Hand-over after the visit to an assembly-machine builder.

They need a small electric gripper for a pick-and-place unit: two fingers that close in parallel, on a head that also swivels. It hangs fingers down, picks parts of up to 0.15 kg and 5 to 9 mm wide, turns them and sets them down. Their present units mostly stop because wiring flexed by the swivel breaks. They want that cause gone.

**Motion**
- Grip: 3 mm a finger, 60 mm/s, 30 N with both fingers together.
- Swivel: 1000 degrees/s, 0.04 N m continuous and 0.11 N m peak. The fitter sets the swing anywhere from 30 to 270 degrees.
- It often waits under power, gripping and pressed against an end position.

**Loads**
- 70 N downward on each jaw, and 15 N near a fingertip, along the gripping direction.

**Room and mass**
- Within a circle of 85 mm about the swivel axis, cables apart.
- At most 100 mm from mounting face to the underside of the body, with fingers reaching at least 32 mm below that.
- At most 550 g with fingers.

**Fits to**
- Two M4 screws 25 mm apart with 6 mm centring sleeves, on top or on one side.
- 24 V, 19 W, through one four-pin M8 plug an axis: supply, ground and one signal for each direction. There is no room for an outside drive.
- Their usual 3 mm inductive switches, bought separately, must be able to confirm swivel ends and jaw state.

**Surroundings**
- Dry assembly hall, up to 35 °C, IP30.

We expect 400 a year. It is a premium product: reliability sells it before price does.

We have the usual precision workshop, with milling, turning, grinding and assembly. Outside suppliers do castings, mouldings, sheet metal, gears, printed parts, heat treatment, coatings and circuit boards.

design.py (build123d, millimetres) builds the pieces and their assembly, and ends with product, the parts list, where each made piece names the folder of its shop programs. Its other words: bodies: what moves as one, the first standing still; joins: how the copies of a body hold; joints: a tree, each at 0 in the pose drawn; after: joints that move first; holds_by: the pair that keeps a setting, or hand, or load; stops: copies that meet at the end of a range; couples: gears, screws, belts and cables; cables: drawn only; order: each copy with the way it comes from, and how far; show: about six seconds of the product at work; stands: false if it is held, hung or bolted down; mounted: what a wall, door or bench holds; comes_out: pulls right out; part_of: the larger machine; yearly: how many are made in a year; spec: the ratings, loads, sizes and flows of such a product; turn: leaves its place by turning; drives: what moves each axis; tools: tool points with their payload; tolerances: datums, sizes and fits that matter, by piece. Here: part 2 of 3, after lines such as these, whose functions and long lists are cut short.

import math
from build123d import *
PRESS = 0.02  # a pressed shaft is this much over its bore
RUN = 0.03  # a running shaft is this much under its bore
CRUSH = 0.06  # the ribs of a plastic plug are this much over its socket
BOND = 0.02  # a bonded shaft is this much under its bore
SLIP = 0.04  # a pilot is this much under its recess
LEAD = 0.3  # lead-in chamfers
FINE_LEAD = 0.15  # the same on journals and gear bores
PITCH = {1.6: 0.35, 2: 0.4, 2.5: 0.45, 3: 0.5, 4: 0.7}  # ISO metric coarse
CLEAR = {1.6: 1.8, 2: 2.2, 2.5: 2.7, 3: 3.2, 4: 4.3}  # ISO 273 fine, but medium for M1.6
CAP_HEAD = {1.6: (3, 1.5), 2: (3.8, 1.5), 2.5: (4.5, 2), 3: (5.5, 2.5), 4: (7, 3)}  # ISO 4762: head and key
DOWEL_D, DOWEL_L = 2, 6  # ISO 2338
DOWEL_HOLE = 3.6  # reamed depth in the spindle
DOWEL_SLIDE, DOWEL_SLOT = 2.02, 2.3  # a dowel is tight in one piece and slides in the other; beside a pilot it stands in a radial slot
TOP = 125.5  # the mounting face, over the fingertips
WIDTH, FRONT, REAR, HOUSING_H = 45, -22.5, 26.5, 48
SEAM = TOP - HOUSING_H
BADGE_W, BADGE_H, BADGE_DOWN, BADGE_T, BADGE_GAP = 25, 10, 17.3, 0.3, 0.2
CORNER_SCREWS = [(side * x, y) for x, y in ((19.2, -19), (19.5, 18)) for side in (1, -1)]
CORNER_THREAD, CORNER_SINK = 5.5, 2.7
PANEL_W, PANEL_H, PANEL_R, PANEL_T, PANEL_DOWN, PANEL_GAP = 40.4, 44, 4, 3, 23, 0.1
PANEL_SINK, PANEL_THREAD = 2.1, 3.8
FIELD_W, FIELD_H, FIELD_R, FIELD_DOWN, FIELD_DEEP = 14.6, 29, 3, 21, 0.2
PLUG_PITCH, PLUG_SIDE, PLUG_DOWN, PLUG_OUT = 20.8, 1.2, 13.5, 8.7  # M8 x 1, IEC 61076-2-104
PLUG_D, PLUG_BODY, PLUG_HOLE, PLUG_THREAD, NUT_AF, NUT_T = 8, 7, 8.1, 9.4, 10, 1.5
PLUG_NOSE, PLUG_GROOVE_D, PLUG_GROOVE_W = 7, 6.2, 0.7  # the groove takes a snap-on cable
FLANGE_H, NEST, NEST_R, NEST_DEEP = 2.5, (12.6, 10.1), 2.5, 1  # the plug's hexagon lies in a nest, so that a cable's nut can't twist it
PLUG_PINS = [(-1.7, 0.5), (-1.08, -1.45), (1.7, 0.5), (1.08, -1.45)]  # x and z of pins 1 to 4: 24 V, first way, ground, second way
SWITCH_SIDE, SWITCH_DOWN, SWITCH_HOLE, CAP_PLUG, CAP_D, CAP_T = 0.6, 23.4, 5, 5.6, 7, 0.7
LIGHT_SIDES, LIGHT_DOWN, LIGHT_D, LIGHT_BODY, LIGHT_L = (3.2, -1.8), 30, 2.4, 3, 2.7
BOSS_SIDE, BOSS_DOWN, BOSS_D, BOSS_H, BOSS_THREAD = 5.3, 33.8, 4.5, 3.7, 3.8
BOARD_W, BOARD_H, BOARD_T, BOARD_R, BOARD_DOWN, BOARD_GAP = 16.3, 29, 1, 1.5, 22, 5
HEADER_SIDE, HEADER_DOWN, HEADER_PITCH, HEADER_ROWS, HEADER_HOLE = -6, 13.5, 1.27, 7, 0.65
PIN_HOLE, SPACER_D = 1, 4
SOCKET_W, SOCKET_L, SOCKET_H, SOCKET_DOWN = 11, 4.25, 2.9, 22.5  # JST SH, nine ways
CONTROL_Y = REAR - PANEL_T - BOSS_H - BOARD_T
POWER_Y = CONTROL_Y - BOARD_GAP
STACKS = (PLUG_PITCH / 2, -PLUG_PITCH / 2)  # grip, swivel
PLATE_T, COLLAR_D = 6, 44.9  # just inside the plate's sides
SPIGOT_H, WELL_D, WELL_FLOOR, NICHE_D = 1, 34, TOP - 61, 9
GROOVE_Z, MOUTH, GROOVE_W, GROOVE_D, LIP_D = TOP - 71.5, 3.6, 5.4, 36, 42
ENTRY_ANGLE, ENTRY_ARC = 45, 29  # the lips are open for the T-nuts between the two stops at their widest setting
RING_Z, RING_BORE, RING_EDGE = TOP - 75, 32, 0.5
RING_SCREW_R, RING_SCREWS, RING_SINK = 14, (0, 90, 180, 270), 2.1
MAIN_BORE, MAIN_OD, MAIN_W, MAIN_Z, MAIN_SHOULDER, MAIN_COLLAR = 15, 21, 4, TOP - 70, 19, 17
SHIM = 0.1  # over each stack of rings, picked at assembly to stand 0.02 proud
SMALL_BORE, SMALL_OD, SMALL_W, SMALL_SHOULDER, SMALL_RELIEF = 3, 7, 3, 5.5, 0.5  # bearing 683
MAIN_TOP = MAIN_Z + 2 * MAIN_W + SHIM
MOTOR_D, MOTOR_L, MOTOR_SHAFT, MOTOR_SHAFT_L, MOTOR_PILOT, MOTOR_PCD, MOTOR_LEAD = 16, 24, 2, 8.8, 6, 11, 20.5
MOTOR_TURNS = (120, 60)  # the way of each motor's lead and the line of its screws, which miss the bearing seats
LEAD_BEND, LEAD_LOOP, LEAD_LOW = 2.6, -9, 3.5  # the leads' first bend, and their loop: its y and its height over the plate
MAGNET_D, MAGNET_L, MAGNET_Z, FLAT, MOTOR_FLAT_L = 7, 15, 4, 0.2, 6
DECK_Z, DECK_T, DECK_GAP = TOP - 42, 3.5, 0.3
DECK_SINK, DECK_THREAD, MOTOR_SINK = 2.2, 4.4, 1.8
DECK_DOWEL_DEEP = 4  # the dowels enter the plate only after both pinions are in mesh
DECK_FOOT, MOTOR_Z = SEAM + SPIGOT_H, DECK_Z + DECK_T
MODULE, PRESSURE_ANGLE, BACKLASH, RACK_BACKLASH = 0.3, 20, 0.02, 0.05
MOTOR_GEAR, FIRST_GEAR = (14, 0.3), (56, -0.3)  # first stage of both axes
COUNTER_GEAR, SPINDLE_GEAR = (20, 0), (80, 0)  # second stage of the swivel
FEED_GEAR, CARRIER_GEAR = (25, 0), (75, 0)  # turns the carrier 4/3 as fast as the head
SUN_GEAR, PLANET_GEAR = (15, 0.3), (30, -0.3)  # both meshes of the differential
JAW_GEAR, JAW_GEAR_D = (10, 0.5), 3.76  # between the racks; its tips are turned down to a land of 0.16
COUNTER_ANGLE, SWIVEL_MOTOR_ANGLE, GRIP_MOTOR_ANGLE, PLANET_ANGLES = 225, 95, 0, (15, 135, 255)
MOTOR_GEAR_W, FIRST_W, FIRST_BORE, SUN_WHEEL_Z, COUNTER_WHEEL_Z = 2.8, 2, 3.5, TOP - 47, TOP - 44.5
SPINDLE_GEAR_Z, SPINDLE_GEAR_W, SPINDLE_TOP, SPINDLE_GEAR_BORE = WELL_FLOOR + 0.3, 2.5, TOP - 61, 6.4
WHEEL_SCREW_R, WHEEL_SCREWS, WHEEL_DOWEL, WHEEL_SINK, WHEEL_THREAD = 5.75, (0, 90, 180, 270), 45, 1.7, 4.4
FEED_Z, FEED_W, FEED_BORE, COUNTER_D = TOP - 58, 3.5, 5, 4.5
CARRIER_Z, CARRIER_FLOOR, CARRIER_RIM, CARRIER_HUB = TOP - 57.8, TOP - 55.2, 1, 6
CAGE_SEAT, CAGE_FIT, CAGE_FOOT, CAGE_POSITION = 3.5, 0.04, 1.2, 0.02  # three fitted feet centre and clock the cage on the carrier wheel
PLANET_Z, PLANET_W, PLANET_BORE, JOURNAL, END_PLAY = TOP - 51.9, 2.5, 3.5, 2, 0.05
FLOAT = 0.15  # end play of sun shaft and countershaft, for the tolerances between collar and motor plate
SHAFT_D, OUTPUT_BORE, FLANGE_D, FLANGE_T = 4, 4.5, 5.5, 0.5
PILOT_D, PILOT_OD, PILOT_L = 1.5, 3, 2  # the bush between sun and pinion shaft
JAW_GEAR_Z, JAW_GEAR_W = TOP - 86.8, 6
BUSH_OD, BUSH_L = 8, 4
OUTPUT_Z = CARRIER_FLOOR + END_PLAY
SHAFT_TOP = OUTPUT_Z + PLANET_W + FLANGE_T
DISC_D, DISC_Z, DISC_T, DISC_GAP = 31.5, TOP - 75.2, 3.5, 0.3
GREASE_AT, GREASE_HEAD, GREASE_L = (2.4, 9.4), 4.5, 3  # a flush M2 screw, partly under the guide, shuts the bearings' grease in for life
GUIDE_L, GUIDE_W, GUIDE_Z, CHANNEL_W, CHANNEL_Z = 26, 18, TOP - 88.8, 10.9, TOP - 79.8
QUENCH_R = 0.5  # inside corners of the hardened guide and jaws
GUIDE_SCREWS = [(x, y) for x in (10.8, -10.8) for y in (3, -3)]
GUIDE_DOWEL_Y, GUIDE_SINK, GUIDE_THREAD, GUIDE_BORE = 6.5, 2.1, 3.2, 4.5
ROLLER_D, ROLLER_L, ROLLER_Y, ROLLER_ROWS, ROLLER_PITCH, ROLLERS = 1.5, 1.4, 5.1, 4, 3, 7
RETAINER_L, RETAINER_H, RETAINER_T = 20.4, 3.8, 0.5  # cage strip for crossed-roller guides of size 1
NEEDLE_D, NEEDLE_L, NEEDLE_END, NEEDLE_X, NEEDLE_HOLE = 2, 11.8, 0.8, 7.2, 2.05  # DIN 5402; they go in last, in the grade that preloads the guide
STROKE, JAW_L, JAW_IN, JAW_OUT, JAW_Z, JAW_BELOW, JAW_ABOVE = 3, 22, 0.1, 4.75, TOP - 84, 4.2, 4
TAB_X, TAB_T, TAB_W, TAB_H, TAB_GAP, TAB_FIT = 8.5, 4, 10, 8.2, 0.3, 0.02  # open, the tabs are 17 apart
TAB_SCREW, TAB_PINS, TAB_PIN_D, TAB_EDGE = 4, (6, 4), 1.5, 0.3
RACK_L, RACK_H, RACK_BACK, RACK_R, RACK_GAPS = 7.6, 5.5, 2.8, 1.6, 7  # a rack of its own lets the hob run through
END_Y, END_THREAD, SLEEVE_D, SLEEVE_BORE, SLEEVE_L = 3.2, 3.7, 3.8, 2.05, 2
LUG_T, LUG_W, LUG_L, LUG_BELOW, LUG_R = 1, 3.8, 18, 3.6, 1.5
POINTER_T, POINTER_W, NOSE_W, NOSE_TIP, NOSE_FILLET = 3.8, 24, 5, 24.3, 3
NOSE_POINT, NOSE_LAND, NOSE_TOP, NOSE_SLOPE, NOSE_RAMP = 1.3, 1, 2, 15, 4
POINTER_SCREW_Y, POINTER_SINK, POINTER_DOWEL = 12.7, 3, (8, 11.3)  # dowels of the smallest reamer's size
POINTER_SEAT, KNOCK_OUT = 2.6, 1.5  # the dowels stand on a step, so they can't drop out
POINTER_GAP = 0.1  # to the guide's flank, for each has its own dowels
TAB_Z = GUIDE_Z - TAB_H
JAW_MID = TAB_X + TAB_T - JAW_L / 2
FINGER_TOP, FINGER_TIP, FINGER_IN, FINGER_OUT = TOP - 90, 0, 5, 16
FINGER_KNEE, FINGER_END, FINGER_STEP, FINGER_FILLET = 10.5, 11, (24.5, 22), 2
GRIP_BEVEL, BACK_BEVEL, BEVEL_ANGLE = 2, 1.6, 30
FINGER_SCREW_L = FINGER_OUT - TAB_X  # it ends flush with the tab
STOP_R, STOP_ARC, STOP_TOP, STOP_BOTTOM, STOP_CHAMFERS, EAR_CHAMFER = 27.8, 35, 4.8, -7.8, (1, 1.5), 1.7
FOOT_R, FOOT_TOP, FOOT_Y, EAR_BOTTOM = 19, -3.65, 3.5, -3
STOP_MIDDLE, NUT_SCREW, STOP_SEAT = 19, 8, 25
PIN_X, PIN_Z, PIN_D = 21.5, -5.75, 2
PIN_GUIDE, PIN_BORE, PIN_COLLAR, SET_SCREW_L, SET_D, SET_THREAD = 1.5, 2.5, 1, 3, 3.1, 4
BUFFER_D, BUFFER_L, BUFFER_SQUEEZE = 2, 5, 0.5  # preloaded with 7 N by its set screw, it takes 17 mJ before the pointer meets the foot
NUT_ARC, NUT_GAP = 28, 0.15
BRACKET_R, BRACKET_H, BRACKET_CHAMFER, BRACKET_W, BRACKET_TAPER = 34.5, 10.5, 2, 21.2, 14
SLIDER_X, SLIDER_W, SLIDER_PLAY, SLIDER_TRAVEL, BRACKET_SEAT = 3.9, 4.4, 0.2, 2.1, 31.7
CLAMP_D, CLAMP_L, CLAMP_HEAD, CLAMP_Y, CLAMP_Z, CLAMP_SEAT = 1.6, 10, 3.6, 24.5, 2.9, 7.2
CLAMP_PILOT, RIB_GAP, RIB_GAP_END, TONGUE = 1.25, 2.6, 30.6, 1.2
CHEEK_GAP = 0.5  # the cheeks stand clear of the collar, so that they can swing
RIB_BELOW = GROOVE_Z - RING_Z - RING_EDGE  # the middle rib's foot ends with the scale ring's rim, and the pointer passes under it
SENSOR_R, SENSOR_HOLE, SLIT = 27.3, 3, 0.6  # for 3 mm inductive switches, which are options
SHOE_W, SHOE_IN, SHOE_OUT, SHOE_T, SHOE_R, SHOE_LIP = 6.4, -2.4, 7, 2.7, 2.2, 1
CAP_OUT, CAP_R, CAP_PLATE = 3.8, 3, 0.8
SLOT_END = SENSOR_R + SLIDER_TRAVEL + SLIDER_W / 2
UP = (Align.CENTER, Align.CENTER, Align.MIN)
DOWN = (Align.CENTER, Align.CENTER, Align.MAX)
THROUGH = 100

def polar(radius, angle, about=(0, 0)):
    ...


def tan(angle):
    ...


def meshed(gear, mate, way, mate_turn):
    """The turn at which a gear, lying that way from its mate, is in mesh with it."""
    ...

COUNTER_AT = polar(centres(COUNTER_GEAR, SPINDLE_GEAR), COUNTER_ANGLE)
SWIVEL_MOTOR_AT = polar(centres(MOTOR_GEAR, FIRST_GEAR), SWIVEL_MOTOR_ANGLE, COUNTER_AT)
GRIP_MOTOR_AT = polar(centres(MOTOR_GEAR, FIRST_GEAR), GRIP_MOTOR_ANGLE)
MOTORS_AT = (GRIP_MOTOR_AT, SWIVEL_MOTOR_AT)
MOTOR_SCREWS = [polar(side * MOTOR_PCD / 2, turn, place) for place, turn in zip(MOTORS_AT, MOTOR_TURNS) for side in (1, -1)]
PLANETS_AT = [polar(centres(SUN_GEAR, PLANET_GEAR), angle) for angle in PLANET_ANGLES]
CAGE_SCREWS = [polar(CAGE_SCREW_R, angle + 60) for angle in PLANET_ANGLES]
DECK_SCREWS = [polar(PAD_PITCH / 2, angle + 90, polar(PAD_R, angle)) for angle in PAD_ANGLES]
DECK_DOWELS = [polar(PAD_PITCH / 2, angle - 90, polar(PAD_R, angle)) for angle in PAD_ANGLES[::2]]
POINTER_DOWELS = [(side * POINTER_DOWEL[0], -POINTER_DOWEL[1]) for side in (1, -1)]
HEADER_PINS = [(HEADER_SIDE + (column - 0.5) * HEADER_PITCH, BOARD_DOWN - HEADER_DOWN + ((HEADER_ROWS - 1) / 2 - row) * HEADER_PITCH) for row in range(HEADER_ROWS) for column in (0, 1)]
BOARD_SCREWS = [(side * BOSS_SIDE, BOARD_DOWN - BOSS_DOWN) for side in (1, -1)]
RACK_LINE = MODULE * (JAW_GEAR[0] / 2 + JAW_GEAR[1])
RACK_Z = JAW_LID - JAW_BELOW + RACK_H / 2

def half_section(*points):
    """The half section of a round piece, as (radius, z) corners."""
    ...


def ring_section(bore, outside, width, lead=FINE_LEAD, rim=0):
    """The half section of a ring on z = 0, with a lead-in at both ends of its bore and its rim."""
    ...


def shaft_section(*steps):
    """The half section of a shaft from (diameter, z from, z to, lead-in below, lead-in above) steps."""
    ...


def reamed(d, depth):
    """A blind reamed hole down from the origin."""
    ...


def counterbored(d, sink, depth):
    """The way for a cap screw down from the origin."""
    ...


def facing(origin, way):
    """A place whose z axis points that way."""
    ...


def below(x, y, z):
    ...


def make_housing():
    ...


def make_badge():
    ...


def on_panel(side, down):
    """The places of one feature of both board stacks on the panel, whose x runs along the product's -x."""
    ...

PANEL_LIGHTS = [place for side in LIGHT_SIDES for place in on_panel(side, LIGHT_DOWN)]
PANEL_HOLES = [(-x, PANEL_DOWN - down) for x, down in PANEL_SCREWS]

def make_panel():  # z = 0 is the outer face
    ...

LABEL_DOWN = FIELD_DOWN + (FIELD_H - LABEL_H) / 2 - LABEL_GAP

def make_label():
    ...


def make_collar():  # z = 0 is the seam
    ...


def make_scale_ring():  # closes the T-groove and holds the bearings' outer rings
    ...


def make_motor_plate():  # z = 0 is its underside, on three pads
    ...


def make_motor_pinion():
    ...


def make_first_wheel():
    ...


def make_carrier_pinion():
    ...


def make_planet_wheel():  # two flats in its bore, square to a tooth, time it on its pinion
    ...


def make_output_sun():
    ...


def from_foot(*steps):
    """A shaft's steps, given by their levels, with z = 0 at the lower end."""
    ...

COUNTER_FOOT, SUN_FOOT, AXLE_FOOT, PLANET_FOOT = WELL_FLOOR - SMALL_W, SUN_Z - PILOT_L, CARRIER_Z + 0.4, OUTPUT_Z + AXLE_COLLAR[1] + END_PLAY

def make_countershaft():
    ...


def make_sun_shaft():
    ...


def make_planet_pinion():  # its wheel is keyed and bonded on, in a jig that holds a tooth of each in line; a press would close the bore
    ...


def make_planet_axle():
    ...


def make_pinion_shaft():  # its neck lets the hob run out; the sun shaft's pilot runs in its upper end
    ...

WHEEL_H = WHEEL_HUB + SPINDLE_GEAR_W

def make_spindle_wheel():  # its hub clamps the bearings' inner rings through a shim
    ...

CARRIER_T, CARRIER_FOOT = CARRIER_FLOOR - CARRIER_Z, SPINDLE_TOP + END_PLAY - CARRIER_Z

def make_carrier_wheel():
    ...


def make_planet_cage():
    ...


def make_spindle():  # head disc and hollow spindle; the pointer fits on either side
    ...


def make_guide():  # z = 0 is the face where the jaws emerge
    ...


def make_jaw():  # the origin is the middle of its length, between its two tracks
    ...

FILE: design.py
def make_rack():  # hardened, and bonded in a pocket that takes its thrust; the origin is on its pitch line, and the teeth point to -y
    step, slope = math.pi * MODULE, tan(PRESSURE_ANGLE)
    half = step / 4 + RACK_BACKLASH / 2
    with BuildPart() as rack:
        with BuildSketch(Plane.XZ.offset(MODULE)):
            RectangleRounded(RACK_L - 2 * SLIP, RACK_H - 2 * SLIP, RACK_R - SLIP)
        extrude(amount=RACK_LINE - MODULE - RACK_BACK)
        chamfer(rack.edges().group_by(Axis.Y)[-1], QUENCH_R)
        with BuildSketch():
            with GridLocations(step, 0, RACK_GAPS, 1):
                Polygon((half + MODULE * slope, -MODULE), (half - 1.25 * MODULE * slope, 1.25 * MODULE), (1.25 * MODULE * slope - half, 1.25 * MODULE), (-half - MODULE * slope, -MODULE), align=None)
        extrude(amount=RACK_H, both=True, mode=Mode.SUBTRACT)
    return rack.part


def tube(bore, outside, length):
    with BuildPart() as piece:
        Cylinder(outside / 2, length, align=UP)
        Cylinder(bore / 2, length, align=UP, mode=Mode.SUBTRACT)
    return piece.part


def make_sleeve():  # its rim keeps the roller cages in
    return tube(SLEEVE_BORE, SLEEVE_D, SLEEVE_L)


def make_short_sleeve():
    with BuildPart() as sleeve:
        add(tube(SLEEVE_BORE, SLEEVE_D, SLEEVE_L - LUG_T))
        chamfer(sleeve.faces().sort_by(Axis.Z)[0].outer_wire().edges(), FINE_LEAD)
    return sleeve.part


LUG_BEND = JAW_ABOVE - LUG_T - LUG_R


def make_lug():  # the origin is on the screw's axis, at the jaw's end
    with BuildPart() as lug:
        with BuildSketch(Plane.XZ) as side:
            Polygon((0, -LUG_BELOW), (LUG_T, -LUG_BELOW), (LUG_T, JAW_ABOVE - LUG_T), (LUG_L, JAW_ABOVE - LUG_T), (LUG_L, JAW_ABOVE), (0, JAW_ABOVE), align=None)
            fillet(side.vertices().sort_by_distance((LUG_T, JAW_ABOVE - LUG_T))[0], LUG_R)
            fillet(side.vertices().sort_by_distance((0, JAW_ABOVE))[0], LUG_R + LUG_T)
        extrude(amount=LUG_W / 2, both=True)
        with BuildSketch():
            SlotOverall(2 * LUG_L, LUG_W)
        extrude(amount=JAW_ABOVE, both=True, mode=Mode.INTERSECT)
        with Locations(facing((LUG_T, 0, 0), (1, 0, 0))):
            Cylinder(CLEAR[2] / 2, LUG_T, align=DOWN, mode=Mode.SUBTRACT)
    return lug.part


NOSE_UNDERSIDE = Plane((0, NOSE_RAMP - NOSE_TIP, 0), z_dir=(0, -tan(NOSE_SLOPE), -1))


def make_pointer():  # the origin is on the swivel axis, level with its underside
    with BuildPart() as pointer:
        with BuildSketch() as plan:
            Circle(DISC_D / 2)
            Polygon((NOSE_W / 2, 0), (-NOSE_W / 2, 0), (-NOSE_W / 2, NOSE_POINT - NOSE_TIP), (-NOSE_LAND / 2, -NOSE_TIP), (NOSE_LAND / 2, -NOSE_TIP), (NOSE_W / 2, NOSE_POINT - NOSE_TIP), align=None)
            fillet(plan.vertices().sort_by_distance((0, -DISC_D / 2))[:2], NOSE_FILLET)
            with Locations((0, -GUIDE_W / 2 - POINTER_GAP)):
                Rectangle(POINTER_W, NOSE_TIP, align=(Align.CENTER, Align.MAX), mode=Mode.INTERSECT)
        extrude(amount=POINTER_T)
        split(bisect_by=Plane((0, NOSE_TOP - NOSE_TIP, POINTER_T), z_dir=(0, -1, 1)), keep=Keep.BOTTOM)
        split(bisect_by=NOSE_UNDERSIDE, keep=Keep.BOTTOM)
        with Locations(below(0, -POINTER_SCREW_Y, 0)):
            add(counterbored(3, POINTER_SINK, POINTER_T), mode=Mode.SUBTRACT)
        with Locations(*[(x, y, POINTER_T) for x, y in POINTER_DOWELS]):
            add(reamed(DOWEL_SLIDE, POINTER_SEAT), mode=Mode.SUBTRACT)
            Cylinder(KNOCK_OUT / 2, POINTER_T, align=DOWN, mode=Mode.SUBTRACT)
    return pointer.part


FINGER_BACK = [(FINGER_OUT, FINGER_TOP), (FINGER_OUT, FINGER_KNEE), (FINGER_END, FINGER_TIP)]


def make_finger():  # x and z as on the open +x jaw
    with BuildPart() as finger:
        with BuildSketch(Plane.XZ) as side:
            Polygon(*FINGER_BACK[::-1], (TAB_X + TAB_T, FINGER_TOP), (TAB_X + TAB_T, TAB_Z), (TAB_X, TAB_Z), (TAB_X, FINGER_STEP[0]), (FINGER_IN, FINGER_STEP[1]), (FINGER_IN, FINGER_TIP), align=None)
            fillet(side.vertices().filter_by_position(Axis.Y, FINGER_STEP[1], FINGER_STEP[0]), FINGER_FILLET)
        extrude(amount=TAB_W / 2, both=True)
        chamfer_run = math.degrees(math.atan2(FINGER_OUT - FINGER_END, FINGER_KNEE - FINGER_TIP))
        for at, way, bevel in (((FINGER_IN, 0), 180, GRIP_BEVEL), (FINGER_BACK[1], 0, BACK_BEVEL), (FINGER_BACK[1], -chamfer_run, BACK_BEVEL)):
            x, z = polar(1, way)
            for side in (1, -1):
                split(bisect_by=Plane((at[0], side * (TAB_W / 2 - bevel), at[1]), z_dir=(x, side * tan(BEVEL_ANGLE), z)), keep=Keep.BOTTOM)
        with Locations(facing((FINGER_OUT, 0, TAB_Z + TAB_SCREW), (1, 0, 0))):
            Cylinder(CLEAR[4] / 2, FINGER_OUT - TAB_X, align=DOWN, mode=Mode.SUBTRACT)
    return finger.part


STOP_SCREWS = (STOP_MIDDLE - NUT_SCREW, STOP_MIDDLE + NUT_SCREW)
PIN_SHOULDER = FOOT_Y + PIN_GUIDE
BUFFER_START = PIN_SHOULDER + PIN_COLLAR
SET_START = BUFFER_START + BUFFER_L - BUFFER_SQUEEZE + SET_SCREW_L


def radial(radius, angle, z=0):
    """A place at that radius whose z axis points outward."""
    return facing((*polar(radius, angle), z), (*polar(1, angle), 0))


def make_right_stop():  # the origin is on the swivel axis, level with the groove
    upper, lower = STOP_CHAMFERS
    with BuildPart() as stop:
        revolve(half_section((FOOT_R, STOP_BOTTOM), (STOP_R - lower, STOP_BOTTOM), (STOP_R, STOP_BOTTOM + lower), (STOP_R, STOP_TOP - upper), (STOP_R - upper, STOP_TOP),
                             (COLLAR_D / 2, STOP_TOP), (COLLAR_D / 2, FOOT_TOP), (FOOT_R, FOOT_TOP)), Axis.Z, STOP_ARC)
        split(bisect_by=Plane((0, EAR_CHAMFER, STOP_TOP), z_dir=(0, -1, 1)), keep=Keep.BOTTOM)
        with Locations((0, 0, EAR_BOTTOM)):
            Box(THROUGH, 2 * FOOT_Y, THROUGH, align=DOWN, mode=Mode.SUBTRACT)
        with Locations(*[radial(STOP_R, angle) for angle in STOP_SCREWS]):
            add(counterbored(2.5, STOP_R - STOP_SEAT, STOP_R - FOOT_R), mode=Mode.SUBTRACT)
        for y, d in ((0, PIN_D), (PIN_SHOULDER, PIN_BORE), (SET_START - SET_THREAD, 3), (SET_START, SET_D)):  # pin, buffer and set screw lie in one stepped bore
            with Locations(facing((PIN_X, y, PIN_Z), (0, 1, 0))):
                Cylinder(d / 2, STOP_R, align=UP, mode=Mode.SUBTRACT)
    return stop.part


def make_left_stop():
    with BuildPart() as stop:
        add(mirror(make_right_stop(), Plane.YZ, mode=Mode.PRIVATE))
    return stop.part


STOP_PIN_STEPS = from_foot((PIN_D - 0.05, NOSE_W / 2, PIN_SHOULDER, LEAD, 0), (PIN_BORE - 0.1, PIN_SHOULDER, BUFFER_START, 0, 0))


def make_stop_pin():
    with BuildPart() as pin:
        revolve(shaft_section(*STOP_PIN_STEPS), Axis.Z)
    return pin.part


NUT_IN, NUT_OUT, NUT_H, NUT_NOSE = GROOVE_D / 2 + NUT_GAP, COLLAR_D / 2 - NUT_GAP, GROOVE_W - 0.2, MOUTH - 0.2


def make_t_nut():  # the origin is on the swivel axis
    with BuildPart() as nut:
        revolve(half_section((NUT_IN, -NUT_H / 2), (LIP_D / 2, -NUT_H / 2), (LIP_D / 2, -NUT_NOSE / 2), (NUT_OUT, -NUT_NOSE / 2), (NUT_OUT, NUT_NOSE / 2), (LIP_D / 2, NUT_NOSE / 2),
                             (LIP_D / 2, NUT_H / 2), (NUT_IN, NUT_H / 2)), Axis.Z, NUT_ARC)
        with Locations(*[radial(COLLAR_D / 2, NUT_ARC / 2 + side * NUT_SCREW) for side in (1, -1)]):
            Cylinder(2.5 / 2, COLLAR_D / 4, align=DOWN, mode=Mode.SUBTRACT)
    return nut.part


def make_bracket():  # the origin is on the swivel axis; it stands toward +y
    h, c, inner = BRACKET_H / 2, BRACKET_CHAMFER, COLLAR_D / 2
    corner, foot, heel = math.sqrt(BRACKET_R**2 - (BRACKET_W / 2) ** 2), inner + CHEEK_GAP, h - c + CHEEK_GAP
    with BuildPart() as bracket:
        revolve(half_section((inner + c, -h), (BRACKET_R - c, -h), (BRACKET_R, c - h), (BRACKET_R, h - c), (BRACKET_R - c, h), (inner + c, h), (foot, heel), (foot, -heel)), Axis.Z, 180)
        # Beside the nut, a tongue in the groove's mouth keeps it from tipping about its one screw
        revolve(half_section((inner - TONGUE, -NUT_NOSE / 2), (foot, -NUT_NOSE / 2), (foot, NUT_NOSE / 2), (inner - TONGUE, NUT_NOSE / 2)), Axis.Z, 90 - NUT_ARC / 2)
        with BuildSketch():
            Polygon(*[(side * (BRACKET_W / 2 + (y - corner) * tan(BRACKET_TAPER)), y) for side, y in ((1, 0), (1, BRACKET_R), (-1, BRACKET_R), (-1, 0))], align=None)
        extrude(amount=h, both=True, mode=Mode.INTERSECT)
        with BuildSketch(Plane.XY.offset(-RIB_BELOW)):  # only the middle rib bears on the collar, on both sides of the groove
            Rectangle(SLIDER_X, SENSOR_R, align=(Align.CENTER, Align.MIN))
            Circle(inner, mode=Mode.SUBTRACT)
        extrude(amount=RIB_BELOW + h)
        with BuildSketch():
            with GridLocations(2 * SLIDER_X, 0, 2, 1):
                SlotOverall(2 * SLOT_END, SLIDER_W + SLIDER_PLAY, rotation=90)
        extrude(amount=h, both=True, mode=Mode.SUBTRACT)
        Box(SLIDER_X, 2 * RIB_GAP_END, RIB_GAP, mode=Mode.SUBTRACT)
        with Locations(radial(BRACKET_R, 90)):
            add(counterbored(2.5, BRACKET_R - BRACKET_SEAT, BRACKET_R - RIB_GAP_END), mode=Mode.SUBTRACT)
        for side in (1, -1):  # each clamp screw swings one cheek about the thin back wall, and squeezes a slider against the middle rib; drawn before tightening
            with Locations(facing((side * BRACKET_W / 2, CLAMP_Y, -side * CLAMP_Z), (side, 0, 0))):
                for d, to in ((CLAMP_HEAD + SLIDER_PLAY, CLAMP_SEAT), (CLEAR[CLAMP_D], SLIDER_X), (CLAMP_PILOT, -SLIDER_X)):
                    Cylinder(d / 2, BRACKET_W / 2 - to, align=DOWN, mode=Mode.SUBTRACT)
    return bracket.part


def make_slider():  # the origin is on the sensor's axis, level with the groove
    h = BRACKET_H / 2
    with BuildPart() as slider:
        with BuildSketch(Plane.XY.offset(-h)):
            with Locations((0, (SHOE_IN + SHOE_OUT) / 2)):
                RectangleRounded(SHOE_W, SHOE_OUT - SHOE_IN, SHOE_R)
        extrude(amount=-SHOE_T - SHOE_LIP)
        with Locations((0, SHOE_OUT - SHOE_LIP, -h - SHOE_T)):  # a lip guards the lug's way
            Box(SHOE_W, THROUGH, SHOE_LIP, align=(Align.CENTER, Align.MAX, Align.MAX), mode=Mode.SUBTRACT)
        with BuildSketch(Plane.XY.offset(-h)):  # a slit sleeve round the sensor; inward it stops on the clamp screw
            Circle(SLIDER_W / 2)
            Rectangle(SLIDER_W, SLIDER_W, align=(Align.CENTER, Align.MAX))
            split(bisect_by=Plane.XZ.offset(SENSOR_R - CLAMP_Y - CLAMP_D / 2), keep=Keep.BOTTOM)
        extrude(amount=BRACKET_H + SLIDER_PLAY)
        with BuildSketch(Plane.XY.offset(h + SLIDER_PLAY)) as cap:
            with Locations((0, (SHOE_IN + CAP_OUT) / 2)):
                Rectangle(SHOE_W, CAP_OUT - SHOE_IN)
            fillet(cap.vertices().group_by(Axis.Y)[-1], CAP_R)
        extrude(amount=CAP_PLATE)
        Cylinder(SENSOR_HOLE / 2, THROUGH, mode=Mode.SUBTRACT)
        Box(SLIT, -SHOE_IN, THROUGH, align=(Align.CENTER, Align.MAX, Align.CENTER), mode=Mode.SUBTRACT)
    return slider.part


def board(side, holes):
    """A bare board; side is -1 where it is seen from the rear."""
    with BuildPart() as card:
        with BuildSketch():
            RectangleRounded(BOARD_W, BOARD_H, BOARD_R)
            for places, d in ((BOARD_SCREWS, CLEAR[2]), (HEADER_PINS, HEADER_HOLE), *holes):
                with Locations(*[(side * x, y) for x, y in places]):
                    Circle(d / 2, mode=Mode.SUBTRACT)
        extrude(amount=BOARD_T)
    return card.part


def make_control_board():
    return board(-1, [([(PLUG_SIDE + x, BOARD_DOWN - PLUG_DOWN + y) for x, y in PLUG_PINS], PIN_HOLE)])


def make_power_board():
    return board(1, [])


def make_cap_screw(d, length, head=None):
    head, key = head or CAP_HEAD[d][0], CAP_HEAD[d][1]
    with BuildPart() as screw:
        revolve(shaft_section((d, -length, 0, 0.12 * d, 0), (head, 0, d, 0, 0.1 * d)), Axis.Z)
        with BuildSketch(Plane.XY.offset(d)):
            RegularPolygon(key / 2, 6, major_radius=False)
        extrude(amount=-0.55 * d, mode=Mode.SUBTRACT)
    return screw.part


def make_set_screw():
    with BuildPart() as screw:
        revolve(shaft_section((3, -SET_SCREW_L, 0, 0.36, 0)), Axis.Z)
        with BuildSketch():
            RegularPolygon(1.5 / 2, 6, major_radius=False)
        extrude(amount=-1.2, mode=Mode.SUBTRACT)
    return screw.part


def make_grease_screw():
    cone = (GREASE_HEAD - 2) / 2
    with BuildPart() as screw:
        revolve(shaft_section((2, -GREASE_L, -cone, 0.2, 0), (GREASE_HEAD, -cone, 0, cone, 0)), Axis.Z)
        with BuildSketch():
            RegularPolygon(1.3 / 2, 6, major_radius=False)
        extrude(amount=-0.9, mode=Mode.SUBTRACT)
    return screw.part


def make_pin(d, length, lead):
    with BuildPart() as pin:
        revolve(shaft_section((d, 0, length, lead, lead)), Axis.Z)
    return pin.part


def make_needle():  # its round ends lead it in between the jaws
    with BuildPart() as needle:
        Cylinder(NEEDLE_D / 2, NEEDLE_L, align=UP)
        fillet(needle.edges().filter_by(GeomType.CIRCLE), NEEDLE_END)
    return needle.part


ROLLER_PLACES = [Location(((k - (ROLLERS - 1) / 2) * ROLLER_PITCH, 0, 0), (45 * (-1) ** k, 0, 0)) for k in range(ROLLERS)]


def make_roller_cage():  # each pocket wraps a snapped-in roller and keeps its lean
    with BuildPart() as cage:
        Box(RETAINER_L, RETAINER_H, RETAINER_T)
        with Locations(*ROLLER_PLACES):
            Cylinder(ROLLER_D / 2 + RUN, ROLLER_L + 2 * RUN, mode=Mode.SUBTRACT)
    return cage.part


def make_bearing_rings(bore, outside, width):
    split_d, pitch_r, ball_r = bore + 0.33 * (outside - bore), (bore + outside) / 4, 0.15 * (outside - bore)
    with BuildPart() as inner:
        revolve(ring_section(bore, split_d, width), Axis.Z)
        with Locations((0, 0, width / 2)):
            Torus(pitch_r, ball_r + RUN, mode=Mode.SUBTRACT)
    with BuildPart() as outer:
        revolve(shaft_section((outside, 0, width, FINE_LEAD, FINE_LEAD)), Axis.Z)
        Cylinder(split_d / 2 + RUN, width, align=UP, mode=Mode.SUBTRACT)
        with Locations((0, 0, 0), (0, 0, width)):
            Cylinder((outside - 0.33 * (outside - bore)) / 2, 0.4, mode=Mode.SUBTRACT)
        with Locations((0, 0, width / 2)):
            Torus(pitch_r, ball_r)
    return inner.part, outer.part


def make_bush(bore, outside, length):
    with BuildPart() as bush:
        add(tube(bore, outside + PRESS, length))
        chamfer(bush.edges().filter_by(GeomType.CIRCLE), FINE_LEAD)
    return bush.part


def make_motor():  # z = 0 is its face; the lead leaves toward +x
    with BuildPart() as motor:
        revolve(shaft_section((MOTOR_PILOT - RUN, -1, 0, FINE_LEAD, 0), (MOTOR_D, 0, MOTOR_L, 0, LEAD)), Axis.Z)
        with Locations((MOTOR_D / 2, 0, MOTOR_LEAD)):
            Box(2, 2, 5)
        with Locations((0, 0, -1)):
            Cylinder(MOTOR_SHAFT / 2 + RUN, MOTOR_L - 1, align=UP, mode=Mode.SUBTRACT)
        with Locations((0, 0, MAGNET_Z - END_PLAY)):
            Cylinder(MAGNET_D / 2 + 0.3, MAGNET_L + 2 * END_PLAY, align=UP, mode=Mode.SUBTRACT)
        with Locations((MOTOR_PCD / 2, 0), (-MOTOR_PCD / 2, 0)):
            Cylinder(1.6 / 2, 3.2, align=UP, mode=Mode.SUBTRACT)
    return motor.part


def make_motor_rotor():
    with BuildPart() as rotor:
        revolve(shaft_section((MOTOR_SHAFT - BOND, -MOTOR_SHAFT_L, MOTOR_L - 2 - END_PLAY, FINE_LEAD, 0)), Axis.Z)
        with Locations((0, 0, MAGNET_Z)):
            Cylinder(MAGNET_D / 2, MAGNET_L, align=UP)
        with Locations((MOTOR_SHAFT / 2, 0, -MOTOR_SHAFT_L)):  # the flat keys the pinion's bond
            Box(2 * FLAT, MOTOR_SHAFT, MOTOR_FLAT_L, align=UP, mode=Mode.SUBTRACT)
    return rotor.part


def make_m8_plug():  # z = 0 is the panel's inner face; shell, pins and the insulating insert that stands on the board are one solid
    end, nose = PANEL_T + PLUG_OUT, PLUG_THREAD + PLUG_GROOVE_W
    with BuildPart() as plug:
        revolve(shaft_section((PLUG_BODY, -BOSS_H, 0, 0, 0), (PLUG_D, 0, PLUG_THREAD, 0, LEAD), (PLUG_GROOVE_D, PLUG_THREAD, nose, 0, 0), (PLUG_NOSE, nose, end, 0, LEAD)), Axis.Z)
        with BuildSketch(Plane.XY.offset(NEST_DEEP)):
            RegularPolygon(NUT_AF / 2, 6, major_radius=False)
        extrude(amount=-FLANGE_H)
        with Locations((0, 0, end)):
            Cylinder(5.4 / 2, 7, align=DOWN, mode=Mode.SUBTRACT)
        with Locations(*[(-x, y, 0) for x, y in PLUG_PINS]):
            Cylinder(1 / 2, end - 1, align=UP)
            Cylinder(0.8 / 2, BOSS_H + BOARD_T + 0.8, align=DOWN)
    return plug.part


def make_m8_nut():
    with BuildPart() as nut:
        with BuildSketch():
            RegularPolygon(NUT_AF / 2, 6, major_radius=False)
            Circle(PLUG_D / 2, mode=Mode.SUBTRACT)
        extrude(amount=NUT_T)
    return nut.part


def make_switch_cap():
    with BuildPart() as cap:
        revolve(shaft_section((CAP_PLUG, -PANEL_T, 0, 2 * LEAD, 0), (CAP_D, 0, CAP_T, 0, LEAD)), Axis.Z)
    return cap.part


def make_light_pipe():  # z = 0 is the panel's inner face; its collar is captive between panel and light, and its ribs are left plain
    with BuildPart() as pipe:
        revolve(shaft_section((LIGHT_BODY, -LIGHT_L, 0, 0, 0), (LIGHT_D + PRESS, 0, PANEL_T - FIELD_DEEP, 0, FINE_LEAD)), Axis.Z)
    return pipe.part


def make_header():  # z = 0 is the control board's inner face
    with BuildPart() as header:
        with Locations((HEADER_SIDE, BOARD_DOWN - HEADER_DOWN, 0)):
            Box(3, HEADER_ROWS * HEADER_PITCH + 0.4, BOARD_GAP, align=UP)
        with Locations(*[(x, y, BOARD_GAP / 2) for x, y in HEADER_PINS]):
            Box(0.4, 0.4, BOARD_GAP + 2 * BOARD_T + 1.2)
    return header.part


def make_socket():  # open toward -y, with a key rib
    with BuildPart() as socket:
        Box(SOCKET_W, SOCKET_L, SOCKET_H, align=UP)
        with Locations((0, -1, SOCKET_H / 2)):
            Box(SOCKET_W - 1, SOCKET_L, SOCKET_H - 1, mode=Mode.SUBTRACT)
        with Locations((3, 0, 0.5)):
            Box(0.6, SOCKET_L, 0.4, align=UP)
    return socket.part


def make_lead_plug():
    with BuildPart() as plug:
        with Locations((0, -1.5, SOCKET_H / 2)):
            Box(SOCKET_W - 1 + CRUSH, SOCKET_L + 1, SOCKET_H - 1)
        with Locations((3, 0, 0.5)):
            Box(0.7, 2 * SOCKET_L, 0.45, align=UP, mode=Mode.SUBTRACT)
    return plug.part


def at(place, z, turn=0):
    return Location((*place, z), (0, 0, turn))


def from_rear(x, y, down):
    """A place that faces +y, with its y axis up."""
    return Plane((x, y, TOP - down), x_dir=(-1, 0, 0), z_dir=(0, 1, 0)).location


def from_front(x, y, down):
    return Plane.XZ.shift_origin((x, 0, TOP - down)).offset(-y).location


CENTRE = (0, 0)
JAW_SIDES = (Rot(0, 0, 0), Rot(0, 0, 180))
BRACKET_SIDES = (at(CENTRE, GROOVE_Z, 180), at(CENTRE, GROOVE_Z))  # front, rear
NUT_ANGLES = (STOP_MIDDLE, 180 - STOP_MIDDLE, NUT_SCREW - 90, NUT_SCREW + 90)  # right and left stop, front and rear bracket
COUNTER_TURN = meshed(COUNTER_GEAR, SPINDLE_GEAR, COUNTER_ANGLE, 0)
PLANET_TURN = meshed(SUN_GEAR, PLANET_GEAR, PLANET_ANGLES[0], 0)  # alike for all three
SUN_TURN = meshed(SUN_GEAR, PLANET_GEAR, PLANET_ANGLES[0] + 180, PLANET_TURN)
CAGES = [(side, row) for side in (1, -1) for row in (1, -1)]  # first and second jaw, upper and lower track
PINION_TURN = 90 - math.degrees(JAW_MID / (MODULE * JAW_GEAR[0] / 2))

if __name__ == "__main__":
    jaw, rack, finger, lug, roller_cage = make_jaw(), make_rack(), make_finger(), make_lug(), make_roller_cage()
    motor, rotor, motor_pinion, first_wheel = make_motor(), make_motor_rotor(), make_motor_pinion(), make_first_wheel()
    planet_pinion, planet_wheel, t_nut, bracket, slider = make_planet_pinion(), make_planet_wheel(), make_t_nut(), make_bracket(), make_slider()
    control_board, power_board, stop_pin, sleeve, short_sleeve = make_control_board(), make_power_board(), make_stop_pin(), make_sleeve(), make_short_sleeve()
    main_inner, main_outer = make_bearing_rings(MAIN_BORE, MAIN_OD, MAIN_W)
    small_inner, small_outer = make_bearing_rings(SMALL_BORE, SMALL_OD, SMALL_W)
    dowel, needle, roller, bush = make_pin(DOWEL_D, DOWEL_L, 0.2), make_needle(), make_pin(ROLLER_D, ROLLER_L, 0.1), make_bush(SHAFT_D, BUSH_OD, BUSH_L)
    small_seats = (at(COUNTER_AT, COUNTER_FOOT), at(COUNTER_AT, DECK_Z - FLOAT), at(CENTRE, DECK_Z))
    jaws = [side * Pos(JAW_MID, 0, JAW_Z) for side in JAW_SIDES]
    cages = [Location((side * JAW_MID / 2, side * ROLLER_Y, JAW_Z + row * ROLLER_ROWS / 2), (90, 0, 90 - 90 * side * row)) for side, row in CAGES]
    jaw_end = lambda k, end, out: jaws[k] * facing((end * (JAW_L / 2 + out), END_Y, 0), (end, 0, 0))
    stop_bore = lambda y: [facing((side * PIN_X, y, GROOVE_Z + PIN_Z), (0, 1, 0)) for side in (1, -1)]
    panel = from_rear(0, REAR, PANEL_DOWN)
    assembly = Compound(children=[
        at(CENTRE, SEAM) * make_collar(),  # Collar-1
        at(CENTRE, SEAM) * make_housing(),  # Housing-1
        from_front(0, FRONT + BADGE_T, BADGE_DOWN) * make_badge(),  # Badge-1
        *[below(x, y, SEAM - PLATE_T + CORNER_SINK) * make_cap_screw(2.5, 8) for x, y in CORNER_SCREWS],  # Housing screw
        at(CENTRE, RING_Z) * make_scale_ring(),  # Scale ring-1

        *[at(polar(RING_SCREW_R, angle), WELL_FLOOR - RING_SINK) * make_cap_screw(2, 8) for angle in RING_SCREWS],  # Ring screw
        *[at(CENTRE, MAIN_Z + k * MAIN_W) * main_outer for k in (0, 1)],  # Main bearing outer ring
        *[at(CENTRE, MAIN_Z + k * MAIN_W) * main_inner for k in (0, 1)],  # Main bearing inner ring
        at(CENTRE, MAIN_TOP - SHIM) * tube(MAIN_SHOULDER, MAIN_OD - SLIP, SHIM),  # Outer shim-1
        at(CENTRE, MAIN_TOP - SHIM) * tube(MAIN_BORE + SLIP, MAIN_COLLAR, SHIM),  # Inner shim-1
        *[seat * small_outer for seat in small_seats],  # Small bearing outer ring
        *[seat * small_inner for seat in small_seats],  # Small bearing inner ring
        at(CENTRE, DECK_Z) * make_motor_plate(),  # Motor plate-1
        *[at(place, MOTOR_Z - DECK_SINK) * make_cap_screw(2, 10) for place in DECK_SCREWS],  # Plate screw
        *[at(place, DECK_FOOT - DECK_DOWEL_DEEP) * dowel for place in DECK_DOWELS],  # Plate dowel
        *[at(place, MOTOR_Z, turn) * motor for place, turn in zip(MOTORS_AT, MOTOR_TURNS)],  # Motor
        *[at(place, MOTOR_Z) * rotor for place in MOTORS_AT],  # Motor rotor
        *[below(x, y, DECK_Z + MOTOR_SINK) * make_cap_screw(1.6, 4) for x, y in MOTOR_SCREWS],  # Motor screw
        at(GRIP_MOTOR_AT, MOTOR_Z - MOTOR_SHAFT_L, meshed(MOTOR_GEAR, FIRST_GEAR, GRIP_MOTOR_ANGLE, 0)) * motor_pinion,  # Motor pinion-1
        at(SWIVEL_MOTOR_AT, COUNTER_WHEEL_Z + (FIRST_W - MOTOR_GEAR_W) / 2, meshed(MOTOR_GEAR, FIRST_GEAR, SWIVEL_MOTOR_ANGLE, 0)) * motor_pinion,  # Motor pinion-2
        at(CENTRE, SUN_WHEEL_Z) * first_wheel,  # First wheel-1
        at(COUNTER_AT, COUNTER_WHEEL_Z) * first_wheel,  # First wheel-2
        at(COUNTER_AT, COUNTER_FOOT, COUNTER_TURN) * make_countershaft(),  # Countershaft-1
        at(COUNTER_AT, FEED_Z, meshed(FEED_GEAR, CARRIER_GEAR, COUNTER_ANGLE, 0)) * make_carrier_pinion(),  # Carrier pinion-1
        at(CENTRE, SUN_FOOT, SUN_TURN) * make_sun_shaft(),  # Sun shaft-1
        at(CENTRE, CARRIER_Z) * make_carrier_wheel(),  # Carrier wheel-1
        at(CENTRE, CARRIER_FLOOR) * make_planet_cage(),  # Planet cage-1
        *[below(x, y, CARRIER_Z + WHEEL_SINK) * make_cap_screw(1.6, 4) for x, y in CAGE_SCREWS],  # Cage screw
        *[at(place, PLANET_FOOT, PLANET_TURN) * planet_pinion for place in PLANETS_AT],  # Planet pinion
        *[at(place, PLANET_Z, PLANET_TURN) * planet_wheel for place in PLANETS_AT],  # Planet wheel
        *[at(place, AXLE_FOOT) * make_planet_axle() for place in PLANETS_AT],  # Planet axle
        at(CENTRE, OUTPUT_Z) * make_output_sun(),  # Output sun-1
        at(CENTRE, JAW_GEAR_Z, PINION_TURN) * make_pinion_shaft(),  # Pinion shaft-1
        at(CENTRE, SHAFT_TOP - PILOT_L) * make_bush(PILOT_D, PILOT_OD, PILOT_L),  # Pilot bush-1
        at(CENTRE, DISC_Z) * make_spindle(),  # Spindle-1
        below(*GREASE_AT, DISC_Z) * make_grease_screw(),  # Grease screw-1
        *[at(CENTRE, z) * bush for z in (DISC_Z, SPINDLE_TOP - BUSH_L)],  # Bush
        at(CENTRE, MAIN_TOP) * make_spindle_wheel(),  # Spindle wheel-1
        at(polar(WHEEL_SCREW_R, WHEEL_DOWEL), SPINDLE_TOP - DOWEL_HOLE) * dowel,  # Wheel dowel-1
        *[at(polar(WHEEL_SCREW_R, angle), MAIN_TOP + WHEEL_H - WHEEL_SINK) * make_cap_screw(1.6, 4) for angle in WHEEL_SCREWS],  # Wheel screw
        at(CENTRE, GUIDE_Z) * make_guide(),  # Guide-1
        *[at((0, side * GUIDE_DOWEL_Y), DISC_Z + DOWEL_HOLE - DOWEL_L) * dowel for side in (1, -1)],  # Guide dowel
        *[at(place, DISC_Z + DISC_T - GUIDE_SINK) * make_cap_screw(2, 4) for place in GUIDE_SCREWS],  # Guide screw
        at(CENTRE, DISC_Z - POINTER_T) * make_pointer(),  # Pointer-1
        *[at(place, DISC_Z - POINTER_SEAT) * dowel for place in POINTER_DOWELS],  # Pointer dowel
        below(0, -POINTER_SCREW_Y, DISC_Z - POINTER_T + POINTER_SINK) * make_cap_screw(3, 4),  # Pointer screw-1
        *[at((side * NEEDLE_X, 0), DISC_Z - 2 * END_PLAY - NEEDLE_L) * needle for side in (1, -1)],  # Needle
        *[place * roller_cage for place in cages],  # Roller cage
        *[place * pocket * Pos(0, 0, -ROLLER_L / 2) * roller for place in cages for pocket in ROLLER_PLACES],  # Roller
        *[place * jaw for place in jaws],  # Jaw
        *[place * Pos(0, RACK_LINE, RACK_Z) * rack for place in jaws],  # Rack
        *[Pos(x - JAW_L / 2, y, JAW_Z) * Rot(0, 0, 180) * lug for x, y in ((JAW_MID, END_Y), (-JAW_MID, -END_Y))],  # Lug
        *[jaw_end(k, end, 0) * sleeve for k, end in ((0, 1), (1, -1))],  # Sleeve
        *[jaw_end(k, end, LUG_T) * short_sleeve for k, end in ((0, -1), (1, 1))],  # Short sleeve
        *[jaw_end(k, end, SLEEVE_L) * make_cap_screw(2, 5) for k, end in ((0, 1), (0, -1), (1, -1), (1, 1))],  # End screw
        *[side * finger for side in JAW_SIDES],  # Finger
        *[side * facing((FINGER_OUT, 0, TAB_Z + TAB_SCREW), (1, 0, 0)) * make_cap_screw(4, FINGER_SCREW_L) for side in JAW_SIDES],  # Finger screw
        *[at(CENTRE, GROOVE_Z, angle - NUT_ARC / 2) * t_nut for angle in NUT_ANGLES],  # T-nut
        at(CENTRE, GROOVE_Z) * make_right_stop(),  # Right stop-1
        at(CENTRE, GROOVE_Z) * make_left_stop(),  # Left stop-1
        *[radial(STOP_SEAT, middle + side * NUT_SCREW, GROOVE_Z) * make_cap_screw(2.5, 8) for middle in NUT_ANGLES[:2] for side in (1, -1)],  # Stop screw
        *[place * stop_pin for place in stop_bore(NOSE_W / 2)],  # Stop pin
        *[place * make_pin(BUFFER_D, BUFFER_L, 0) for place in stop_bore(BUFFER_START)],  # Buffer
        *[place * make_set_screw() for place in stop_bore(SET_START)],  # Buffer screw
        *[side * bracket for side in BRACKET_SIDES],  # Sensor bracket
        *[side * Pos(x, SENSOR_R) * slider for side in BRACKET_SIDES for x in (SLIDER_X, -SLIDER_X)],  # Slider
        *[side * facing((way * CLAMP_SEAT, CLAMP_Y, -way * CLAMP_Z), (way, 0, 0)) * make_cap_screw(CLAMP_D, CLAMP_L, CLAMP_HEAD) for side in BRACKET_SIDES for way in (1, -1)],  # Clamp screw
        *[side * radial(BRACKET_SEAT, 90) * make_cap_screw(2.5, 12) for side in BRACKET_SIDES],  # Bracket screw
        panel * make_panel(),  # Rear panel-1
        *[panel * Pos(x, y, -PANEL_SINK) * make_cap_screw(2, 4) for x, y in PANEL_HOLES],  # Panel screw
        *[panel * Pos(x, y, -PANEL_T) * make_m8_plug() for x, y in on_panel(PLUG_SIDE, PLUG_DOWN)],  # M8 plug
        *[panel * Pos(x, y, -FIELD_DEEP) * make_m8_nut() for x, y in on_panel(PLUG_SIDE, PLUG_DOWN)],  # Plug nut
        *[panel * Pos(x, y, -FIELD_DEEP) * make_label() for x, y in on_panel(PLUG_SIDE, LABEL_DOWN)],  # Label
        *[panel * Pos(x, y) * make_switch_cap() for x, y in on_panel(SWITCH_SIDE, SWITCH_DOWN)],  # Switch cap
        *[panel * Pos(x, y, -PANEL_T) * make_light_pipe() for x, y in PANEL_LIGHTS],  # Light pipe
        *[from_rear(x, CONTROL_Y, BOARD_DOWN) * control_board for x in STACKS],  # Control board
        *[from_front(x, POWER_Y, BOARD_DOWN) * power_board for x in STACKS],  # Power board
        *[from_front(x, CONTROL_Y, BOARD_DOWN) * make_header() for x in STACKS],  # Board header
        *[from_front(x + side, CONTROL_Y, BOSS_DOWN) * tube(CLEAR[2], SPACER_D, BOARD_GAP) for x in STACKS for side, _ in BOARD_SCREWS],  # Board spacer
        *[from_front(x + side, POWER_Y - BOARD_T, BOSS_DOWN) * make_cap_screw(2, 10) for x in STACKS for side, _ in BOARD_SCREWS],  # Board screw
        *[from_front(x, POWER_Y - BOARD_T, SOCKET_DOWN) * make_socket() for x in STACKS],  # Motor socket
        *[from_front(x, POWER_Y - BOARD_T, SOCKET_DOWN) * make_lead_plug() for x in STACKS],  # Lead plug
    ])


def copies(name, *numbers):
    return [f"{name}-{n}" for n in numbers]


def made(name, material, finish):
    return {name: {"folder": name.lower().replace(" ", "_").replace("-", "_"), "material": material, "finish": finish}}


def put(names, way, travel):
    return {"put": [names] if isinstance(names, str) else names, "from": list(way), "travel": travel}


def hinge(name, on, place, z, **more):
    return {"name": name, "type": "hinge", "on": on, "moves": name, "at": [*place, z], "axis": [0, 0, 1], **more}


def slide(name, moves, side, y, stroke):
    return {"name": name, "type": "slide", "on": "head", "moves": moves, "at": [0, side * y, JAW_Z], "axis": [-side, 0, 0], "range": [0, stroke]}


def mesh(follows, drive, ratio, follower, driver, **more):
    return {"follows": follows, "drive": drive, "ratio": ratio, "between": [follower, driver], **more}


def motor_lead(motor_at, turn, x, core):
    """From the rear of a motor into a loop between the motors, and up into the plug on its own side. Drawn out, the plug reaches 50 beyond the rear face."""
    side, y, z = math.copysign(1, x), POWER_Y - BOARD_T - SOCKET_H / 2, TOP - SOCKET_DOWN - SOCKET_L / 2 - 2
    across, high, low = core - 1.5, MOTOR_Z + MOTOR_LEAD + core - 1.5, MOTOR_Z + LEAD_LOW - core + 1.5
    start = polar(MOTOR_D / 2 + 1, turn, motor_at)
    bend_x, bend_y = polar(side * LEAD_BEND, turn + 90, start)
    lane = bend_x - side * LEAD_BEND
    points = [((*start, high), (*polar(1, turn), 0)), ((bend_x, bend_y + LEAD_BEND, high), (-side, 0, 0)), ((lane, bend_y, high), FORE), ((lane, LEAD_LOOP, high), FORE),
              ((lane, LEAD_LOOP - (high - low) / 2, (high + low) / 2), BELOW), ((lane, LEAD_LOOP, low), AFT), ((lane, 6, low), AFT), ((x - 5 * side, 9.5, low), (side, 0, 0)), ((x + side * across, y, z), ABOVE)]
    return {"d": 0.8, "finish": f"{('brown', 'orange', 'yellow', 'grey')[core]} plastic", "through": [["frame", list(point), list(way)] for point, way in points]}


def rollers(k):
    """The rollers of one cage."""
    return copies("Roller", *range((k - 1) * ROLLERS + 1, k * ROLLERS + 1))


ABOVE, BELOW, FORE, AFT, RIGHT, LEFT = (0, 0, 1), (0, 0, -1), (0, -1, 0), (0, 1, 0), (1, 0, 0), (-1, 0, 0)
FIRST_RATIO, PLANET_RATIO = FIRST_GEAR[0] / MOTOR_GEAR[0], PLANET_GEAR[0] / SUN_GEAR[0]
PINION_RATE = math.degrees(2 / (MODULE * JAW_GEAR[0]))  # degrees for a millimetre of stroke
MOTOR_NAME = "brushless servomotor 16 x 24, 24 V 5 W, 18 ohm, 4 mNm at 0.4 A, 9 mNm peak, Hall sensors, 10k thermistor in the winding, leads"
CAGE_NAME = "crossed-roller cage strip, size 1, with 7 captive hardened rollers 1.5 at pitch 3"
MAIN_NAME = "thin-section angular contact ball bearing 15 x 21 x 4, of a back-to-back pair, greased for life"
ALUMINIUM, HARD_ALUMINIUM, GEAR_STEEL, CASE_STEEL = "aluminium 6061-T6", "aluminium 7075-T6", "alloy steel 42CrMo4", "case-hardening steel 16MnCr5"
SCREWS = {"Housing screw": "M2.5x8", "Ring screw": "M2x8", "Plate screw": "M2x10", "Motor screw": "M1.6x4", "Cage screw": "M1.6x4", "Wheel screw": "M1.6x4", "Guide screw": "M2x4", "Pointer screw": "M3x4",
          "End screw": "M2x5", "Stop screw": "M2.5x8", "Bracket screw": "M2.5x12", "Panel screw": "M2x4", "Board screw": "M2x10"}
LEAD_ROLLER = ROLLERS // 2
TO_ENTRY = ENTRY_ANGLE - NUT_ANGLES[3]
REAR_BRACKET_OUT = {"rear bracket.turn": TO_ENTRY, "rear bracket.slide": 20}

product = {
    "name": "Electric grip-and-swivel module, size 25",
    "yearly": 400,
    "stands": False, "mounted": ["Housing-1"], "part_of": "pick-and-place unit",
    "pieces": {
        **made("Housing", ALUMINIUM, "#dfe2e4 anodised aluminium"), **made("Rear panel", ALUMINIUM, "#dfe2e4 anodised aluminium"), **made("Badge", "PET", "#10308f plastic"),
        **made("Collar", ALUMINIUM, "#2c3238 anodised aluminium"), **made("Scale ring", HARD_ALUMINIUM, "#2c3238 anodised aluminium"), **made("Motor plate", ALUMINIUM, "aluminium"),
        **made("Motor pinion", "phosphor bronze", "bronze"), **made("First wheel", GEAR_STEEL, "steel"), **made("Countershaft", CASE_STEEL, "steel"), **made("Carrier pinion", GEAR_STEEL, "steel"),
        **made("Sun shaft", CASE_STEEL, "steel"), **made("Planet pinion", GEAR_STEEL, "steel"), **made("Planet wheel", GEAR_STEEL, "steel"), **made("Output sun", GEAR_STEEL, "steel"),
        **made("Planet axle", "bearing steel 100Cr6", "steel"), **made("Pinion shaft", CASE_STEEL, "steel"), **made("Spindle wheel", GEAR_STEEL, "steel"), **made("Carrier wheel", "phosphor bronze", "bronze"), **made("Planet cage", "phosphor bronze", "bronze"),
        **made("Spindle", GEAR_STEEL, "blackened steel"), **made("Guide", CASE_STEEL, "blackened steel"), **made("Jaw", CASE_STEEL, "blackened steel"), **made("Rack", GEAR_STEEL, "steel"),
        **made("Label", "PET", "#c8ccd0 plastic"), **made("Sleeve", "stainless steel 303", "stainless steel"), **made("Short sleeve", "stainless steel 303", "stainless steel"),
        **made("Lug", "stainless steel 420", "stainless steel"), **made("Pointer", GEAR_STEEL, "blackened steel"), **made("Finger", HARD_ALUMINIUM, "#e8ebee anodised aluminium"),
        **made("Right stop", "steel C45", "blackened steel"), **made("Left stop", "steel C45", "blackened steel"), **made("Stop pin", GEAR_STEEL, "steel"), **made("T-nut", "steel C45", "blackened steel"),
        **made("Sensor bracket", "PA12", "#3a4048 plastic"), **made("Slider", "PA12", "#3a4048 plastic"), **made("Control board", "FR4", "green"), **made("Power board", "FR4", "green"),
        **{name: {"bought": f"ISO4762 {size}", "finish": "stainless steel"} for name, size in SCREWS.items()},
        **{name: {"bought": f"ISO2338 {DOWEL_D}x{DOWEL_L}"} for name in ("Plate dowel", "Wheel dowel", "Guide dowel", "Pointer dowel")},
        "Buffer screw": {"bought": f"ISO4026 M3x{SET_SCREW_L}"}, "Grease screw": {"bought": f"ISO10642 M2x{GREASE_L}", "finish": "stainless steel"},
        "Finger screw": {"bought": "socket cap screw M4 x 7.5, sold cut to length", "material": "stainless steel", "finish": "stainless steel", "grams": 1.7,
                         "threads": [{"male": True, "d": 4, "pitch": PITCH[4], "from": [0, 0, 0], "to": [0, 0, -FINGER_SCREW_L]}]},
        "Clamp screw": {"bought": "thread-forming socket screw 1.6 x 10, head 3.6, for plastics", "material": "stainless steel", "finish": "stainless steel", "grams": 0.3,
                        "threads": [{"male": True, "d": CLAMP_D, "pitch": -0.6, "from": [0, 0, 0], "to": [0, 0, -CLAMP_L]}]},
        "Motor": {"bought": MOTOR_NAME, "material": "steel", "finish": "black paint", "grams": 29,
                  "threads": [{"male": False, "d": 1.6, "pitch": PITCH[1.6], "from": [side * MOTOR_PCD / 2, 0, 0], "to": [side * MOTOR_PCD / 2, 0, 3.2]} for side in (1, -1)]},
        "Motor rotor": {"bought": MOTOR_NAME, "material": "steel", "finish": "steel", "grams": 5},
        "Main bearing outer ring": {"bought": MAIN_NAME, "material": "bearing steel 100Cr6", "finish": "steel", "grams": 2.3},
        "Main bearing inner ring": {"bought": MAIN_NAME, "material": "bearing steel 100Cr6", "finish": "steel", "grams": 1.3},
        **{f"{name} shim": {"bought": f"precision shim ring {size}, graded from 0.05 to 0.4 thick", "material": "stainless steel", "finish": "steel", "grams": 0.05} for name, size in (("Outer", "19 x 21"), ("Inner", "15 x 17"))},
        "Small bearing outer ring": {"bought": "BEARING 683"}, "Small bearing inner ring": {"bought": "BEARING 683"},
        "Bush": {"bought": "sintered bronze bush 4 x 8 x 4", "material": "sintered bronze SINT-A50, oil-soaked", "finish": "bronze", "grams": 1},
        "Pilot bush": {"bought": "sintered bronze bush 1.5 x 3 x 2", "material": "sintered bronze SINT-A50, oil-soaked", "finish": "bronze", "grams": 0.07},
        "Roller cage": {"bought": CAGE_NAME, "material": "acetal (POM)", "finish": "black plastic", "grams": 0.04},
        "Roller": {"bought": CAGE_NAME, "material": "bearing steel 100Cr6", "finish": "steel", "grams": 0.02},
        "Needle": {"bought": "needle roller 2 x 11.8, DIN 5402, round ends, hardened, in grades of 0.002", "material": "bearing steel 100Cr6", "finish": "steel", "grams": 0.3},
        "Buffer": {"bought": "polyurethane rubber cord 2, cut 5 long, 90 Shore A", "material": "rubber", "finish": "#d9a441 rubber", "grams": 0.02},
        "M8 plug": {"bought": "circular connector M8 A, 4 pins, male, rear mount, hexagon 10, board pins, 30 V, 3 A", "material": "brass", "finish": "nickel", "grams": 3.5,
                    "threads": [{"male": True, "d": PLUG_D, "pitch": 1, "from": [0, 0, NEST_DEEP], "to": [0, 0, PLUG_THREAD]}]},
        "Plug nut": {"bought": "thin panel nut M8x1, hexagon 10, 1.5 thick", "material": "brass", "finish": "nickel", "grams": 0.5,
                     "threads": [{"male": False, "d": PLUG_D, "pitch": 1, "from": [0, 0, 0], "to": [0, 0, NUT_T]}]},
        "Switch cap": {"bought": "push-in sealing plug 5, head 7", "material": "silicone", "finish": "grey rubber", "grams": 0.1},
        "Light pipe": {"bought": "rear-mount light pipe 2.4 x 5.5, with crush ribs", "material": "PC", "finish": "clear", "grams": 0.03},
        "Board header": {"bought": "board stacking pin header 2x7, 1.27 mm pitch, 5 high, 1.5 A", "material": "PA6", "finish": "black plastic", "grams": 0.3},
        "Board spacer": {"bought": "round spacer M2 x 5, bore 2.2, outside 4, nylon", "material": "PA6", "finish": "white plastic", "grams": 0.03},
        "Motor socket": {"bought": "JST SH socket SM09B-SRSS-TB, 9 pins, keyed, 1 A", "material": "PA6", "finish": "white plastic", "grams": 0.2},
        "Lead plug": {"bought": "JST SH plug SHR-09V-S, 9 pins, keyed, 1 A", "material": "PA6", "finish": "white plastic", "grams": 0.1},
    },
    # The cage's feet and their seats are each cut in one set-up with the axle holes.
    "tolerances": {name: {"features": [{"at": [x, y, z], "d": d, "position": CAGE_POSITION} for x, y in CAGE_SCREWS]}
                   for name, d, z in (("Planet cage", CAGE_SEAT - CAGE_FIT, CAGE_FOOT / 2), ("Carrier wheel", CAGE_SEAT, CARRIER_T + CARRIER_RIM / 2))},
